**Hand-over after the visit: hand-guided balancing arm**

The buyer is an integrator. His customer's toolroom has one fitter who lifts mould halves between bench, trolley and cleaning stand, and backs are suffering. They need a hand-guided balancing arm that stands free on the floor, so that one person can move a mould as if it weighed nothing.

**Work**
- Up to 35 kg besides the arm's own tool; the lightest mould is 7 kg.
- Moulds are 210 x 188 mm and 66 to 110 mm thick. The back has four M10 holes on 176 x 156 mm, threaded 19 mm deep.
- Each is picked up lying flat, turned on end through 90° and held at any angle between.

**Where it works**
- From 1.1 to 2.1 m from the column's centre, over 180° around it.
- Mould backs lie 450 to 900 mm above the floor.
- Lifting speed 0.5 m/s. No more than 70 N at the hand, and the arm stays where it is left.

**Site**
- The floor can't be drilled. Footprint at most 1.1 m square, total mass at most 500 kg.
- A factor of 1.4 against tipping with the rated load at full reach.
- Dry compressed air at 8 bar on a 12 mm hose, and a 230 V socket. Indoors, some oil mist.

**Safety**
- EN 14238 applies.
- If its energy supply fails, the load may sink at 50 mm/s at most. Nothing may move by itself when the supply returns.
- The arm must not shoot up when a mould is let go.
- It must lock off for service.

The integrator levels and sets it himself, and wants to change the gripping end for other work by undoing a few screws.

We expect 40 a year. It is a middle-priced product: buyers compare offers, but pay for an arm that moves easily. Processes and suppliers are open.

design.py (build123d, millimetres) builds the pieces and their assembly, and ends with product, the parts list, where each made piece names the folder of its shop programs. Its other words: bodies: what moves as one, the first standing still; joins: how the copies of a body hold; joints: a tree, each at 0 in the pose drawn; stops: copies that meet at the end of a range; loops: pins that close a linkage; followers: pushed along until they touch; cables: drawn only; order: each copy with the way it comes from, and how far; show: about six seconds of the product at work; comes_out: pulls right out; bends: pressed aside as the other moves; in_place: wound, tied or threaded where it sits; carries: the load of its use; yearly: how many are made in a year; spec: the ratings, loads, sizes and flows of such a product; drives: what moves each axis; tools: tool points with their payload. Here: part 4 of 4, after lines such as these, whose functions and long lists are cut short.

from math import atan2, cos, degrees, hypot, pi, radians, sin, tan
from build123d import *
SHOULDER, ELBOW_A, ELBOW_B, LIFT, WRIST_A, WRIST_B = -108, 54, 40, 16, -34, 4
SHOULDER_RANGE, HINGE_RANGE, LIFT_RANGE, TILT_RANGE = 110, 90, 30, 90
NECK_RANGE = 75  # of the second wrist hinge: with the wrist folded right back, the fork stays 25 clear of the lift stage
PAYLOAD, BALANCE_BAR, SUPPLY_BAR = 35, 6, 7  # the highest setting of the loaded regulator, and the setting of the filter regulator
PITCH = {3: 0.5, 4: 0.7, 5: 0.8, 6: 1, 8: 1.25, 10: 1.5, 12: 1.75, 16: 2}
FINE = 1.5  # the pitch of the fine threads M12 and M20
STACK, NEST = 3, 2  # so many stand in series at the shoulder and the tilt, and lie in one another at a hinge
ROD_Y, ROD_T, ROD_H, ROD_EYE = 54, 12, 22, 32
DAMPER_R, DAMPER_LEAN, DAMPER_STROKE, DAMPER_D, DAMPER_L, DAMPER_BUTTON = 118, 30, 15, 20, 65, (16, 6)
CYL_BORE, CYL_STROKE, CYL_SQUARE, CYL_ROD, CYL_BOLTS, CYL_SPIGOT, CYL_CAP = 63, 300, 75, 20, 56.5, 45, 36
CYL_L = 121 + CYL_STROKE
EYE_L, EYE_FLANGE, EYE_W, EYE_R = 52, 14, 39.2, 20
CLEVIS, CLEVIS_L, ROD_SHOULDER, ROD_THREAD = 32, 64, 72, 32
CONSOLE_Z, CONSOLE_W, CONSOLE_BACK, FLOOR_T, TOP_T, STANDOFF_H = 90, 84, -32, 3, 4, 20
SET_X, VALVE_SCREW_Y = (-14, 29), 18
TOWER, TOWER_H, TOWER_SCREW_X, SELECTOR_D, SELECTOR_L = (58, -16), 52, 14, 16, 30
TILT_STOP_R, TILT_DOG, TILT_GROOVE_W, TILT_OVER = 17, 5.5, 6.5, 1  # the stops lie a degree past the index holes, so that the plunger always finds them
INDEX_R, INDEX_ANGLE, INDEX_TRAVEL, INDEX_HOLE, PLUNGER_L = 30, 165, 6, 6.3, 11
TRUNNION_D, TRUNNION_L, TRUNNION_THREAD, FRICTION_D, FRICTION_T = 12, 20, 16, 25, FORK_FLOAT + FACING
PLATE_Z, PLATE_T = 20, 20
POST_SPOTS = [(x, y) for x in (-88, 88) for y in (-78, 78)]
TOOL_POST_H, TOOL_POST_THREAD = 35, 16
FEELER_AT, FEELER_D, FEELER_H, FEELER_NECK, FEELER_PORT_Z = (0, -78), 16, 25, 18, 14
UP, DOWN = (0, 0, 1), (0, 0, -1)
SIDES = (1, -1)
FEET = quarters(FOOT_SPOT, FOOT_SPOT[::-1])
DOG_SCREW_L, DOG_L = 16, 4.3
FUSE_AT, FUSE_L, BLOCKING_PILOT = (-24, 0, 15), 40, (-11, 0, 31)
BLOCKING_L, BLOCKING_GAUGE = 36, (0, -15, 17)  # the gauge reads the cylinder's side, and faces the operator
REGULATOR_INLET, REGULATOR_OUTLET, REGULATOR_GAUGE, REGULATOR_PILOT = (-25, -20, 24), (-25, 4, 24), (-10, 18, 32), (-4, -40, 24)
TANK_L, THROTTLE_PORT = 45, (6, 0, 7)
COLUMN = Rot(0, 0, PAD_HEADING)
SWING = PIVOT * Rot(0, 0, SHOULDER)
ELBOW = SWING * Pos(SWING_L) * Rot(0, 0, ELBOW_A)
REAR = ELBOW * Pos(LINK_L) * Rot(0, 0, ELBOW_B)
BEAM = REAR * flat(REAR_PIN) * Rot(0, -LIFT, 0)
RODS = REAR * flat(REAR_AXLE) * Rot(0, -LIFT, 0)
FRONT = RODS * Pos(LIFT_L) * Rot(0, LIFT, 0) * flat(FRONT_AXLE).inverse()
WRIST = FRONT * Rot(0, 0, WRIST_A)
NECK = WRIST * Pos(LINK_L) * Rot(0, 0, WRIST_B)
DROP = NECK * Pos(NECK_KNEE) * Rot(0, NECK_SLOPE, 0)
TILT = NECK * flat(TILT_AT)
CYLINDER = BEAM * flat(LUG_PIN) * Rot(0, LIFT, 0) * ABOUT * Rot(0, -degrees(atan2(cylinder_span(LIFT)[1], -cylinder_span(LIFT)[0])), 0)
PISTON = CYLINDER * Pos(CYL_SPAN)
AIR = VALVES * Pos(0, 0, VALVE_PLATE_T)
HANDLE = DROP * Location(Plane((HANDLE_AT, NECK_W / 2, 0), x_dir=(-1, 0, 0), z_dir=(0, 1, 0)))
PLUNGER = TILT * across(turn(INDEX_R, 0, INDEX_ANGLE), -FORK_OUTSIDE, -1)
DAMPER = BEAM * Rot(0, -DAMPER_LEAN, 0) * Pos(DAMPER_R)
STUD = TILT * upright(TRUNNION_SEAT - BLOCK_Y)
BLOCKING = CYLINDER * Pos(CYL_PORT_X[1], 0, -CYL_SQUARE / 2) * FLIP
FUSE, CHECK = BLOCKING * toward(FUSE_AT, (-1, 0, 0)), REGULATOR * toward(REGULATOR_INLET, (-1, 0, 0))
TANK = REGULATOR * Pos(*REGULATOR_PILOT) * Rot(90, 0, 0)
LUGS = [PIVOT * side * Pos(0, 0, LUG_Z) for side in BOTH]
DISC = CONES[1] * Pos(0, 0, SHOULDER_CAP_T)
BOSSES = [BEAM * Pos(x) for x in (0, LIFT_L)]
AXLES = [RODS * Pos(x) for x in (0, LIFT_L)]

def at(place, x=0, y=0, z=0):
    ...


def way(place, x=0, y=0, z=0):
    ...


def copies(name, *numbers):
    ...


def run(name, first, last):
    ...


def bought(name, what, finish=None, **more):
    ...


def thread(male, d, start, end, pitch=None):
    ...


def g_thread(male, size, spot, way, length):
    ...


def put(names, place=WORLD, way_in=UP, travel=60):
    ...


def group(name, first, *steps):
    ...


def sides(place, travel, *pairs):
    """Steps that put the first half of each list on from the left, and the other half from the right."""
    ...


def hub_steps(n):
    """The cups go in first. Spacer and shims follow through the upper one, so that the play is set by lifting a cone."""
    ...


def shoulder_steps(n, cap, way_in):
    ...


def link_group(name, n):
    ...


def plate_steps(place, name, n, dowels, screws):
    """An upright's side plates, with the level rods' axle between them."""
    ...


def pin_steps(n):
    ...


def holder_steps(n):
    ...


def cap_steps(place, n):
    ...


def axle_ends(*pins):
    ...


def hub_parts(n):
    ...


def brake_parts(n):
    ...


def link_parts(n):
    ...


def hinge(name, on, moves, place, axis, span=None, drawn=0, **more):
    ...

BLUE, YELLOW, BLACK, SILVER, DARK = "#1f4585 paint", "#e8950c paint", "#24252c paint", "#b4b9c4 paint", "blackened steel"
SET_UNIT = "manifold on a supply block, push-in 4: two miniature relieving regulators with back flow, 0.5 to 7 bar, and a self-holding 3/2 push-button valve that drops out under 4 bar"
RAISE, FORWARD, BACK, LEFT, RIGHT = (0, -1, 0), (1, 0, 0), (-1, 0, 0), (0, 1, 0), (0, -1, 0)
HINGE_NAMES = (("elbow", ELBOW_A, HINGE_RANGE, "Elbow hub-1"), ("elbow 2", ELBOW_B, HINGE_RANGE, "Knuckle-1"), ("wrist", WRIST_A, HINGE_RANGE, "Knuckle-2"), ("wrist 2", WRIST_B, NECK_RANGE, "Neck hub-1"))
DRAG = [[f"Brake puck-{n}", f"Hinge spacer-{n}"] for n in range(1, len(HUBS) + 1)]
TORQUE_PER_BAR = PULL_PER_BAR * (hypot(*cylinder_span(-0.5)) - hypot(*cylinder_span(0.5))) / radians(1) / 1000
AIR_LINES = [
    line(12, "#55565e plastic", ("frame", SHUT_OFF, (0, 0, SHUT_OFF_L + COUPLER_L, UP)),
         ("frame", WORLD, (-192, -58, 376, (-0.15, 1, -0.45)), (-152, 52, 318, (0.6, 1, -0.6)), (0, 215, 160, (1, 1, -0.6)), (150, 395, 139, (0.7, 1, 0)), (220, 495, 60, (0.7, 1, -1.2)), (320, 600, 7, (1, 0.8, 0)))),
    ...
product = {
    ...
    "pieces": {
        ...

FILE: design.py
        **bought("Clevis", "rod clevis ISO 8140, M16 x 1.5", "zinc steel", material="steel", grams=310, threads=[thread(False, 16, (-CLEVIS_L, 0, 0), (-CLEVIS, 0, 0), 1.5)]),
        **bought("Silencer", "exhaust throttle with sintered silencer G3/8", "bronze", material="bronze", grams=24, threads=[g_thread(True, 3, (0, 0, 0), DOWN, 8)]),
        **bought("Blocking valve", "piloted 3/2 blocking valve G3/8 to G1/4, gauge port G1/8, exhaust M5", "#9a9ca2 plastic", material="brass", grams=85,
                 threads=[g_thread(True, 3, (0, 0, 0), DOWN, 9), g_thread(False, 2, FUSE_AT, FORWARD, 10), g_thread(False, 1, BLOCKING_GAUGE, LEFT, 9), thread(False, 5, (0, 0, BLOCKING_L), (0, 0, BLOCKING_L - 6))]),
        **bought("Bleed", "exhaust orifice 0.4 with silencer, M5", "bronze", material="brass", grams=3, threads=[thread(True, 5, (0, 0, 0), (0, 0, -4))]),
        **bought("Flow fuse", "hose burst valve G1/4, shuts at 250 l/min, push-in 8", "aluminium", material="aluminium", grams=35, threads=[g_thread(True, 2, (0, 0, 0), DOWN, 8)]),
        **bought("Check valve", "non-return valve G1/4, push-in 8", "chrome", material="brass", grams=25, threads=[g_thread(True, 2, (0, 0, 0), DOWN, 8)]),
        **bought("Precision regulator", "air-piloted relieving precision regulator G1/4, 0.1 to 8 bar, 700 l/min", BLACK, material="aluminium", grams=280,
                 threads=[g_thread(False, 2, REGULATOR_INLET, FORWARD, 10), g_thread(False, 1, REGULATOR_GAUGE, RIGHT, 10), g_thread(False, 1, REGULATOR_PILOT, LEFT, 10)]),
        **bought("Regulator screw", "ISO4762 M4x50"),
        **{k: v for name in ("Balance gauge", "Cylinder gauge")
           for k, v in bought(name, "pressure gauge 27, G1/8, 0 to 10 bar", "black plastic", material="brass", grams=20, threads=[g_thread(True, 1, (0, 0, 0), DOWN, 7)]).items()},
        **bought("Pilot tank", "air reservoir 20 ml, G1/8", BLACK, material="aluminium", grams=35, threads=[g_thread(True, 1, (0, 0, 0), DOWN, 7), g_thread(False, 1, (0, 0, TANK_L), DOWN, 8)]),
        **bought("Pilot throttle", "fine needle throttle G1/8, set for each way by itself, push-in 4", "black plastic", material="brass", grams=18, threads=[g_thread(True, 1, (0, 0, 0), DOWN, 6)]),
        **{k: v for name, finish in (("Set regulator", "chrome"), ("Supply block", BLACK), ("Start valve", BLACK))
           for k, v in bought(name, SET_UNIT, finish, material="aluminium", grams=45, threads=[thread(False, 3, (0, s * VALVE_SCREW_Y, 0), (0, s * VALVE_SCREW_Y, 7)) for s in SIDES]).items()},
        **bought("Valve screw", "ISO7380 M3x8", DARK), **bought("Console screw", "ISO7380 M4x12", DARK), **bought("Tower screw", "TAPPING 3.5x13"), **bought("Knob screw", "ISO7380 M6x16"),
        **bought("Standoff", "hexagon spacer M4 x 20, male and female", DARK, material="steel", grams=6, threads=[thread(True, 4, (0, 0, 0), (0, 0, -10)), thread(False, 4, (0, 0, STANDOFF_H), (0, 0, STANDOFF_H - 10))]),
        **bought("Selector valve", "3/2 push-pull selector valve, detented, with air-pilot return, 16 mm, push-in 4", "black plastic", material="brass", grams=35, threads=[thread(False, 4, (0, 0, -SELECTOR_L), (0, 0, 12 - SELECTOR_L))]),
        **bought("Selector screw", "ISO7380 M4x35", DARK), **bought("Holder screw", "ISO7380 M4x12", DARK), **bought("Tube holder", "holder for two 4 mm tubes", "black plastic", material="PA6", grams=1),
        **bought("Feeler valve", "3/2 stem valve, normally open, switches 1.5 from home, neck M12 x 1.5, push-in 4", "black plastic", material="brass", grams=35,
                 threads=[thread(True, 12, (0, 0, 0), (0, 0, -FEELER_NECK), FINE)]),
        **bought("Handle screw", "ISO7380 M4x12"), **bought("Flange screw", "ISO10642 M8x20", SILVER), **bought("Flange dowel", "ISO2338 6x16"),
        **bought("Tilt bush", "wrapped plain bush 12 x 14 x 8", "bronze", material="bronze", grams=3),
        **bought("Tilt stop screw", "set screw with dog point ISO 4028, M8 x 16, 45H", "zinc steel", material="steel", grams=4, threads=[thread(True, 8, (0, 0, 0), (0, 0, DOG_L + 1 - DOG_SCREW_L))]),
        **bought("Friction washer", "sintered friction washer 12 x 25 x 3", "steel", material="sintered steel", grams=8), **bought("Tilt nut", "ISO7040 M10"),
        **bought("Plunger body", "short spring index plunger M12 x 1.5, hardened pin 6", "zinc steel", material="steel", grams=17, threads=[thread(True, 12, (0, 0, 0), (0, 0, -PLUNGER_L), FINE)]),
        **bought("Plunger pin", "short spring index plunger M12 x 1.5, hardened pin 6", "black plastic", material="steel", grams=9),
        **bought("Trunnion screw", "shoulder screw ISO 7379, 12 x 20, M10", "zinc steel", material="steel", grams=44, threads=[thread(True, 10, (0, 0, -TRUNNION_L), (0, 0, -TRUNNION_L - TRUNNION_THREAD))]),
        **bought("Block screw", "ISO10642 M8x35", DARK), **bought("Hanger screw", "ISO10642 M6x30", DARK),
        **bought("Mould half", "the work: a mould half 210 x 188 x 66", "aluminium", material="aluminium", grams=7000, prop=True,
                 threads=[thread(False, 10, (x, y, PLATE_Z), (x, y, PLATE_Z - TOOL_POST_THREAD - 3)) for x, y in POST_SPOTS]),
    },
    "bodies": {
        "frame": ["Base plate-1"],
        "swing link": ["Swing tube-1", "Shoulder hub-1", "Shoulder pin-1", "Elbow hub-1", "Guide tube-1", *hub_parts(1), *brake_parts(1),
                       "Shoulder cap-1", "Brake cap-1", "Brake disc-1", *run("Disc spring", 1, 3 * STACK), *run("Disc screw", 1, 3),
                       *[c for name in ("Shoulder cone", "Shoulder ring", "Shoulder shim", "Shoulder O-ring", "Shoulder screw", "Guide clip", "Clip screw") for c in run(name, 1, 2)]],
        "elbow link": link_parts(1),
        "rear upright": ["Knuckle-1", "Anchor-1", "Anchor bush-1", "Stop bar-1", "Beam pin-1", "Rod axle-1", *run("Rear screw", 1, 12), *run("Rear dowel", 1, 6),
                         *[c for name in ("Rear plate", "Beam washer", "Rod spacer", "Rod washer") for c in run(name, 1, 2)], *axle_ends(1, 4), *hub_parts(2), *brake_parts(2)],
        "beam": ["Beam tube-1", "Upper buffer-1", "Buffer nut-1", "Buffer seat-1", "Cylinder pin-1", *run("Beam needle bearing", 1, 4), *run("Beam seal", 1, 4), *axle_ends(6),
                 *[c for name in ("Beam grommet", "Beam boss", "Beam nipple", "Cylinder lug", "Eye washer") for c in run(name, 1, 2)]],
        "buffer plunger": ["Buffer plunger-1"],
        "left rod": ["Level rod-1", *run("Rod needle bearing", 1, 2)],
        "right rod": ["Level rod-2", *run("Rod needle bearing", 3, 4)],
        "cylinder": ["Cylinder-1", "Cylinder eye-1", *run("Eye bush", 1, 2), "Silencer-1", "Blocking valve-1", "Bleed-1", "Cylinder gauge-1", "Flow fuse-1", *run("Eye screw", 1, 4)],
        "piston": ["Piston rod-1", "Rod nut-1", "Clevis-1", "Clevis pin-1", *axle_ends(3)],
        "front upright": ["Knuckle-2", "Lower buffer-1", "Beam pin-2", "Rod axle-2", "Precision regulator-1", "Check valve-1", "Balance gauge-1", "Pilot tank-1", "Pilot throttle-1",
                          "Console floor-1", "Console top-1", "Floor grommet-1", "Top grommet-1", "Supply block-1", "Start valve-1", "Button tower-1", "Selector valve-1", "Selector screw-1", "Palm knob-1", "Knob screw-1",
                          *run("Front screw", 1, 6), *run("Front dowel", 1, 4), *run("Valve screw", 1, 8), *run("Standoff", 1, 4), *run("Console screw", 1, 4),
                          *[c for name in ("Front plate", "Regulator screw", "Set regulator", "Tower screw", "Tube holder", "Holder screw") for c in run(name, 1, 2)],
                          *[c for name in ("Beam washer", "Rod spacer", "Rod washer") for c in run(name, 3, 4)], *axle_ends(2, 5), *hub_parts(3), *brake_parts(3)],
        "wrist link": link_parts(2),
        "gooseneck": ["Neck hub-1", "Neck tube-1", "Drop tube-1", "Neck flange-1", "Neck handle-1", "Nut strip-1", "Notch grommet-1", "Fork back-1", "Fork arm-1", "Index arm-1", "Plunger body-1", *run("Flange screw", 1, 4),
                      *run("Tube holder", 3, 4), *run("Holder screw", 3, 4),
                      *[c for name in ("Handle screw", "Neck grommet", "Flange dowel", "Fork rib", "Tilt bush", "Tilt stop screw") for c in run(name, 1, 2)], *hub_parts(4), *brake_parts(4)],
        "plunger": ["Plunger pin-1"],
        "tool": ["Tool plate-1", "Pivot block-1", "Index block-1", "Tilt grip-1", "Feeler valve-1", "Tube holder-5", "Holder screw-5", "Mould half-1", "Trunnion screw-1", "Brake stud-1", "Keyed washer-1", "Tilt nut-1",
                 *run("Tilt spring", 1, STACK), *run("Hanger screw", 1, 4), *[c for name in ("Hanger", "Friction washer", "Block cap", "Block screw") for c in run(name, 1, 2)]],
        **{f"thumb screw {n}": [name] for n, name in enumerate(run("Tool post", 1, 4), 1)},
    },
    "joins": [
        # MIG fillet welds on steel, TIG on the aluminium fork. Every screw on the moving arm is set with medium thread-locker
        ["Column tube-1", "Foot plate-1", "weld"], ["Shoulder pad-1", "Column tube-1", "weld"],
        *[[gusset, other, "weld"] for gusset in run("Gusset", 1, 4) for other in ("Foot plate-1", "Column tube-1")],
        ["Swing tube-1", "Shoulder hub-1", "weld"], ["Swing tube-1", "Elbow hub-1", "weld"],
        *[[name, "Beam tube-1", "weld"] for name in ("Buffer seat-1", *run("Beam boss", 1, 2), *run("Cylinder lug", 1, 2))],
        *[[f"{name}-{n}", f"Link post-{n}", "weld"] for name in ("Link plate", "Top link plate") for n in (1, 2)],
        ["Neck tube-1", "Neck hub-1", "weld"], ["Neck tube-1", "Drop tube-1", "weld"], ["Drop tube-1", "Neck flange-1", "weld"], ["Nut strip-1", "Drop tube-1", "weld"],
        *[[a, b, "weld"] for arm, rib in zip(("Fork arm-1", "Index arm-1"), run("Fork rib", 1, 2)) for a, b in ((arm, "Fork back-1"), (rib, arm), (rib, "Fork back-1"))],
        ["Column cap-1", "Column tube-1", "press"], *[[name, "Shoulder pad-1", "press"] for name in run("Lug dowel", 1, 4)],
        *[[f"Shoulder {name}-{n}", f"Shoulder lug-{n}", "press"] for name in ("cup", "seal") for n in (1, 2)],
        *[[name, hub, "press"] for n, (*_, hub) in enumerate(HINGE_NAMES, 1) for name in hub_parts(n)],
        *[[name, "Anchor-1" if n % 3 == 0 else "Knuckle-1", "press"] for n, name in enumerate(run("Rear dowel", 1, 6), 1)],
        *[[name, "Knuckle-2", "press"] for name in run("Front dowel", 1, 4)],
        ["Shoulder O-ring-1", "Shoulder cap-1", "snap"], ["Shoulder O-ring-2", "Brake cap-1", "snap"], *[[f"Hinge O-ring-{n}", f"Hinge spacer-{n}", "snap"] for n in range(1, 5)],
        *[[name, "Beam tube-1", "snap"] for name in run("Beam grommet", 1, 2)],
        ["Notch grommet-1", "Neck tube-1", "snap"], ["Neck grommet-1", "Neck tube-1", "snap"], ["Neck grommet-2", "Drop tube-1", "snap"],
        ["Floor grommet-1", "Console floor-1", "snap"], ["Top grommet-1", "Console top-1", "snap"],
        *[[f"Beam {name}-{n}", f"Beam boss-{(n + 1) // 2}", "press"] for name in ("needle bearing", "seal") for n in range(1, 5)],
        *[[f"Rod needle bearing-{n}", f"Level rod-{(n + 1) // 2}", "press"] for n in range(1, 5)],
        *[[f"Rod axle-{n}", plate, "press"] for n, name in ((1, "Rear plate"), (2, "Front plate")) for plate in run(name, 1, 2)],
        ["Anchor bush-1", "Anchor-1", "press"], *[[name, "Cylinder eye-1", "press"] for name in run("Eye bush", 1, 2)], ["Tilt bush-1", "Fork arm-1", "press"], ["Tilt bush-2", "Index arm-1", "press"],
        *[[name, "Neck flange-1", "press"] for name in run("Flange dowel", 1, 2)],
        *[[name, "Column tube-1", "clamp"] for name in run("U-bolt", 1, 2)],
        *[[name, "Guide tube-1", "glue"] for name in run("Guide clip", 1, 2)], *[[f"Cable tie-{n}", f"Link post-{n}", "tie"] for n in (1, 2)],
    ],
    "joints": [
        hinge("shoulder", "frame", "swing link", SWING, UP, SHOULDER_RANGE, SHOULDER, holds_by=["Brake disc-1", "Shoulder lug-2"]),
        hinge("elbow", "swing link", "elbow link", ELBOW, UP, HINGE_RANGE, ELBOW_A, holds_by=DRAG[0]),
        hinge("elbow 2", "elbow link", "rear upright", REAR, UP, HINGE_RANGE, ELBOW_B, holds_by=DRAG[1]),
        hinge("lift", "rear upright", "beam", BEAM, RAISE, LIFT_RANGE, LIFT),
        {"name": "buffer", "type": "slide", "on": "beam", "moves": "buffer plunger", "at": at(DAMPER), "axis": way(DAMPER, *DOWN), "range": [0, DAMPER_STROKE]},
        hinge("head", "beam", "front upright", BOSSES[1], RAISE),
        hinge("left rod", "rear upright", "left rod", RODS * Pos(0, ROD_Y), RAISE),
        hinge("right rod", "rear upright", "right rod", RODS * Pos(0, -ROD_Y), RAISE),
        hinge("cylinder swivel", "beam", "cylinder", CYLINDER, RAISE),
        {"name": "stroke", "type": "slide", "on": "cylinder", "moves": "piston", "at": at(CYLINDER, EYE_L + CYL_L), "axis": way(CYLINDER, *FORWARD)},
        hinge("wrist", "front upright", "wrist link", WRIST, UP, HINGE_RANGE, WRIST_A, holds_by=DRAG[2]),
        hinge("wrist 2", "wrist link", "gooseneck", NECK, UP, NECK_RANGE, WRIST_B, holds_by=DRAG[3]),
        {"name": "plunger", "type": "slide", "on": "gooseneck", "moves": "plunger", "at": at(PLUNGER), "axis": way(PLUNGER, *UP), "range": [0, INDEX_TRAVEL]},
        hinge("tilt", "gooseneck", "tool", TILT, LEFT, range=[-TILT_OVER, TILT_RANGE + TILT_OVER], after={"plunger": INDEX_TRAVEL}, holds_by=["Plunger pin-1", "Index block-1"]),
        *[{"name": f"thumb screw {n}", "type": "screw", "on": "tool", "moves": f"thumb screw {n}", "at": at(TILT, x, y, PLATE_Z), "axis": way(TILT, *UP), "pitch": PITCH[10],
           "range": [0, 360 * TOOL_POST_THREAD / PITCH[10]], "comes_out": True} for n, (x, y) in enumerate(POST_SPOTS, 1)],
    ],
    "loops": [
        {"between": ["left rod", "front upright"], "at": at(AXLES[1], 0, ROD_Y), "axis": way(RODS, *RAISE)},
        {"between": ["right rod", "front upright"], "at": at(AXLES[1], 0, -ROD_Y), "axis": way(RODS, *RAISE)},
        {"between": ["piston", "rear upright"], "at": at(PISTON), "axis": way(REAR, *RAISE)},
    ],
    "stops": [
        # Behind the shoulder's buffers, 5 degrees further on, the tube meets the pad's edge
        *[{"joint": "shoulder", "at": s * SHOULDER_RANGE - SHOULDER, "between": ["Swing tube-1", f"Shoulder buffer-{n}"]} for n, s in enumerate(SIDES, 1)],
        *[{"joint": name, "at": s * span - drawn, "between": [hub, f"Link plate-{n // 2 + 1}"]} for n, (name, drawn, span, hub) in enumerate(HINGE_NAMES) for s in SIDES],
        {"joint": "lift", "at": LIFT_RANGE - LIFT, "between": ["Buffer plunger-1", "Stop bar-1"]},
        {"joint": "lift", "at": -LIFT_RANGE - LIFT, "between": ["Cylinder eye-1", "Lower buffer-1"]},
        *[{"joint": "tilt", "at": a, "between": ["Pivot block-1", "Tilt stop screw-1"]} for a in (-TILT_OVER, TILT_RANGE + TILT_OVER)],
    ],
    "followers": [{"joint": "buffer", "between": ["Buffer plunger-1", "Stop bar-1"], "toward": -1}],
    "bends": [["Lower buffer-1", "Cylinder eye-1"]],
    # The cylinder only balances, and the hand gives the motion. There is no brake: without air the blocking valve lets the load down slowly
    "drives": [{"joint": "lift", "by": ["Cylinder-1", "Piston rod-1"], "rated": round(BALANCE_BAR * TORQUE_PER_BAR), "peak": round(SUPPLY_BAR * TORQUE_PER_BAR), "speed": 34}],
    "tools": [{"on": "Tool plate-1", "at": at(TILT, 0, 0, PLATE_Z), "payload_kg": PAYLOAD}],
    "carries": [{"on": run("Tool post", 1, 4), "newtons": round(PAYLOAD * 9.81)}],
    "cables": AIR_LINES,
    # Weldments are bored and coated before anything is fitted to them. The air lines are drawn through beam and gooseneck on a cord,
    # and pushed into the console's valves before its top goes on
    "order": [
        group("base", "Base plate-1", put("Deck plate-1"), put(run("Deck screw", 1, 8)),
              *[step for n in range(1, len(FEET) + 1) for step in ({"group": f"foot {n}", "steps": [{"put": [f"Foot stem-{n}", f"Foot pad-{n}"]}, put(f"Foot nut-{n}")]}, put(f"@foot {n}", way_in=DOWN))]),
        {"put": ["@base"]},
        group("column", "Foot plate-1", put("Column tube-1"), *[put(f"Gusset-{n + 1}", COLUMN * Rot(0, 0, 90 * n), (1, 0, 1)) for n in range(4)], put("Shoulder pad-1", COLUMN, FORWARD)),
        put("@column"), put(run("Column bolt", 1, 4)), put("Column cap-1", travel=20),
        *[put(run(name, 1, count), COLUMN, FORWARD, 30) for name, count in (("Shoulder buffer", 2), ("Buffer screw", 4), ("Lug dowel", 4))],
        *[step for n, place in enumerate(LUGS, 1) for step in (
            group(f"lug {n}", f"Shoulder lug-{n}", put(f"Shoulder seal-{n}", place, DOWN, 20), put(f"Shoulder nipple-{n}", place, RIGHT, 20)), put(f"@lug {n}", COLUMN, FORWARD))],
        put(run("Lug screw", 1, 4), COLUMN, BACK, 150),
        put(run("Saddle", 1, 2), AIR), put("Valve plate-1", AIR), put(run("U-bolt", 1, 2), AIR, DOWN, 170), put(run("U-bolt washer", 1, 4), AIR, UP, 40), put(run("U-bolt nut", 1, 4), AIR, UP, 40),
        put("Threshold valve-1", AIR), put(run("Threshold screw", 1, 2), AIR, UP, 40),
        put(["Air unit bracket-1", "Shut-off valve-1", "Filter regulator-1", "Regulator knob-1", "Filter bowl-1", "Gauge-1", "Soft-start valve-1", "Hose coupler-1"], AIR), put(run("Air unit screw", 1, 2), AIR, UP, 90),

        group("swing link", "Swing tube-1", put("Shoulder hub-1", SWING, BACK), put("Elbow hub-1", SWING, FORWARD),
              put(run("Guide clip", 1, 2), way_in=DOWN), put(run("Clip screw", 1, 2), way_in=DOWN), put("Guide tube-1", SWING, FORWARD, 400), *hub_steps(1)),
        put("@swing link", COLUMN, FORWARD, 120), put("Shoulder pin-1", travel=180), *shoulder_steps(1, "Shoulder cap-1", UP), *shoulder_steps(2, "Brake cap-1", DOWN),
        put("Brake disc-1", DISC, UP, 20), *[put(run("Disc spring", 1, 3 * STACK)[k::STACK], DISC, UP, 20) for k in range(STACK)], put(run("Disc screw", 1, 3), DISC, UP, 30),
        link_group("elbow link", 1), put("@elbow link", ELBOW, FORWARD, 90), *pin_steps(1),
        group("rear upright", "Knuckle-1", *hub_steps(2), put("Anchor-1", REAR, FORWARD), put("Anchor bush-1", REAR, LEFT, 30), put("Stop bar-1", REAR, FORWARD),
              *plate_steps(REAR, "Rear", 1, 6, 12)),
        put("@rear upright", REAR, FORWARD, 90), *pin_steps(2),
        group("beam", "Beam tube-1", put("Beam boss-1", BEAM, BACK), put("Beam boss-2", BEAM, FORWARD), put([*run("Cylinder lug", 1, 2), "Buffer seat-1"], BEAM),
              put("Beam grommet-1", BEAM), put("Beam grommet-2", BEAM, RIGHT), put(["Upper buffer-1", "Buffer plunger-1"], DAMPER, UP, 80), put("Buffer nut-1", DAMPER, UP, 40), put(run("Beam nipple", 1, 2), BEAM, DOWN, 20),
              *sides(BEAM, 30, *[copies(f"Beam {name}", 1, 3, 2, 4) for name in ("needle bearing", "seal", "washer")])),
        put("@beam", BEAM, FORWARD, 130), put("Beam pin-1", BEAM, LEFT, 100), *cap_steps(BEAM, 1),
        group("front upright", "Knuckle-2", *hub_steps(3), put("Lower buffer-1", FRONT, BACK), *plate_steps(FRONT, "Front", 2, 4, 6)),
        put("@front upright", FRONT, FORWARD, 130), put("Beam pin-2", BEAM, LEFT, 100), *cap_steps(BEAM, 2),
        group("regulator", "Precision regulator-1", put("Check valve-1", CHECK, UP, 20), put("Balance gauge-1", travel=20), put("Pilot tank-1", TANK, UP, 20), put("Pilot throttle-1", TANK, UP, 20)),
        put("@regulator", FRONT, RIGHT), put(run("Regulator screw", 1, 2), FRONT, RIGHT), *holder_steps(1), *holder_steps(2),
        *sides(RODS, 30, copies("Rod spacer", 1, 3, 2, 4)),
        *[step for n, s in enumerate(SIDES, 1) for step in (group(f"rod {n}", f"Level rod-{n}", put(run("Rod needle bearing", 2 * n - 1, 2 * n), RODS, (0, s, 0), 20)), put(f"@rod {n}", RODS, (0, s, 0), 30))],
        *sides(RODS, 30, copies("Rod washer", 1, 3, 2, 4)), *cap_steps(RODS, 4), *cap_steps(RODS, 5),
        {"group": "cylinder", "steps": [{"put": ["Cylinder-1", "Piston rod-1"]}, put("Cylinder eye-1", CYLINDER, BACK), put(run("Eye screw", 1, 4), CYLINDER, BACK), *sides(CYLINDER, 30, run("Eye bush", 1, 2)),
                                        put("Rod nut-1", CYLINDER, FORWARD), put("Clevis-1", CYLINDER, FORWARD), put(["Silencer-1", "Blocking valve-1"], CYLINDER, DOWN, 20), put("Flow fuse-1", FUSE, UP, 20),
                                        put("Bleed-1", BLOCKING, UP, 20), put("Cylinder gauge-1", BLOCKING, RIGHT, 20)]},
        put("@cylinder", travel=220), put(run("Eye washer", 1, 2)), put("Cylinder pin-1", BEAM, LEFT, 90), *cap_steps(CYLINDER, 6), put("Clevis pin-1", REAR, LEFT), *cap_steps(PISTON, 3),
        link_group("wrist link", 2), put("@wrist link", WRIST, FORWARD, 90), *pin_steps(3),
        group("console", "Console floor-1", put("Floor grommet-1"), put([*run("Set regulator", 1, 2), "Supply block-1", "Start valve-1"]), put(run("Valve screw", 1, 8), way_in=DOWN, travel=20)),
        put("@console"), put(run("Standoff", 1, 4)),
        group("handle", "Console top-1", put("Top grommet-1"), put("Button tower-1"), put("Selector valve-1"), put("Palm knob-1"), put([*run("Tower screw", 1, 2), "Selector screw-1", "Knob screw-1"], way_in=DOWN, travel=40)),
        put("@handle"), put(run("Console screw", 1, 4), travel=20),
        group("gooseneck", "Neck tube-1", put("Neck hub-1", NECK, BACK), put("Drop tube-1", DROP, FORWARD), put("Nut strip-1", DROP, FORWARD, 120), put("Neck flange-1", NECK, FORWARD), put(run("Flange dowel", 1, 2), NECK, FORWARD, 30),
              put("Notch grommet-1", NECK, LEFT), put("Neck grommet-1", way_in=DOWN), put("Neck grommet-2", DROP, RIGHT), *holder_steps(3),
              *hub_steps(4), put("Neck handle-1", HANDLE), put(run("Handle screw", 1, 2), HANDLE, UP, 20)),
        put("@gooseneck", NECK, FORWARD, 90), *pin_steps(4),
        group("fork", "Fork back-1", put(["Fork arm-1", "Index arm-1"], NECK, FORWARD), put("Fork rib-1", NECK, (-1, 1, 0)), put("Fork rib-2", NECK, (-1, -1, 0)),
              put("Tilt bush-1", NECK, RIGHT, 20), put("Tilt bush-2", NECK, LEFT, 20), *holder_steps(4)),
        put("@fork", NECK, FORWARD), put(run("Flange screw", 1, 4), NECK, FORWARD, 30),
        group("tool", "Tool plate-1", put("Feeler valve-1", travel=30), *sides(TILT, 60, run("Hanger", 1, 2), run("Hanger screw", 1, 4), ["Pivot block-1", "Index block-1"], run("Block cap", 1, 2), run("Block screw", 1, 2)),
              put("Tilt grip-1"), *holder_steps(5)),
        put("@tool", TILT, FORWARD, 160), put("Friction washer-1", TILT, FORWARD), put("Trunnion screw-1", TILT, LEFT, 40),
        *[put(name, STUD, UP, 45) for name in ("Brake stud-1", "Friction washer-2", "Keyed washer-1", *run("Tilt spring", 1, STACK), "Tilt nut-1")],
        *sides(TILT, 40, run("Tilt stop screw", 1, 2)), put(["Plunger body-1", "Plunger pin-1"], PLUNGER, UP, 30),
        {"put": run("Cable tie", 1, 2), "in_place": "tied"}, put("Mould half-1", way_in=DOWN), put(run("Tool post", 1, 4)),
    ],
    "show": [
        {"move": {"lift": -36, "wrist": 20, "wrist 2": 20}, "seconds": 1.2},
        {"move": {"lift": 8}, "seconds": 1.1},
        {"move": {"shoulder": 115, "elbow": -35, "elbow 2": -25, "wrist": 60, "wrist 2": 45}, "seconds": 1.8},
        {"move": {"plunger": INDEX_TRAVEL}, "seconds": 0.2},
        {"move": {"tilt": TILT_RANGE, "lift": -12}, "seconds": 1},
        {"move": {"tilt": 0}, "seconds": 0.7},
        {"move": {"plunger": 0}, "seconds": 0.2},
        {"move": {"shoulder": 0, "elbow": 0, "elbow 2": 0, "lift": 0, "wrist": 0, "wrist 2": 0}, "seconds": 1.6},
    ],
    "spec": {
        "grams": 440000,
        "flows": [{"of": "air", "bar": SUPPLY_BAR, "bore": 5, "in": at(FUSE, 0, 0, FUSE_L - 2), "out": at(CYLINDER, EYE_L + CYL_L - CYL_CAP - 10, 0, -20)}],
    },
}
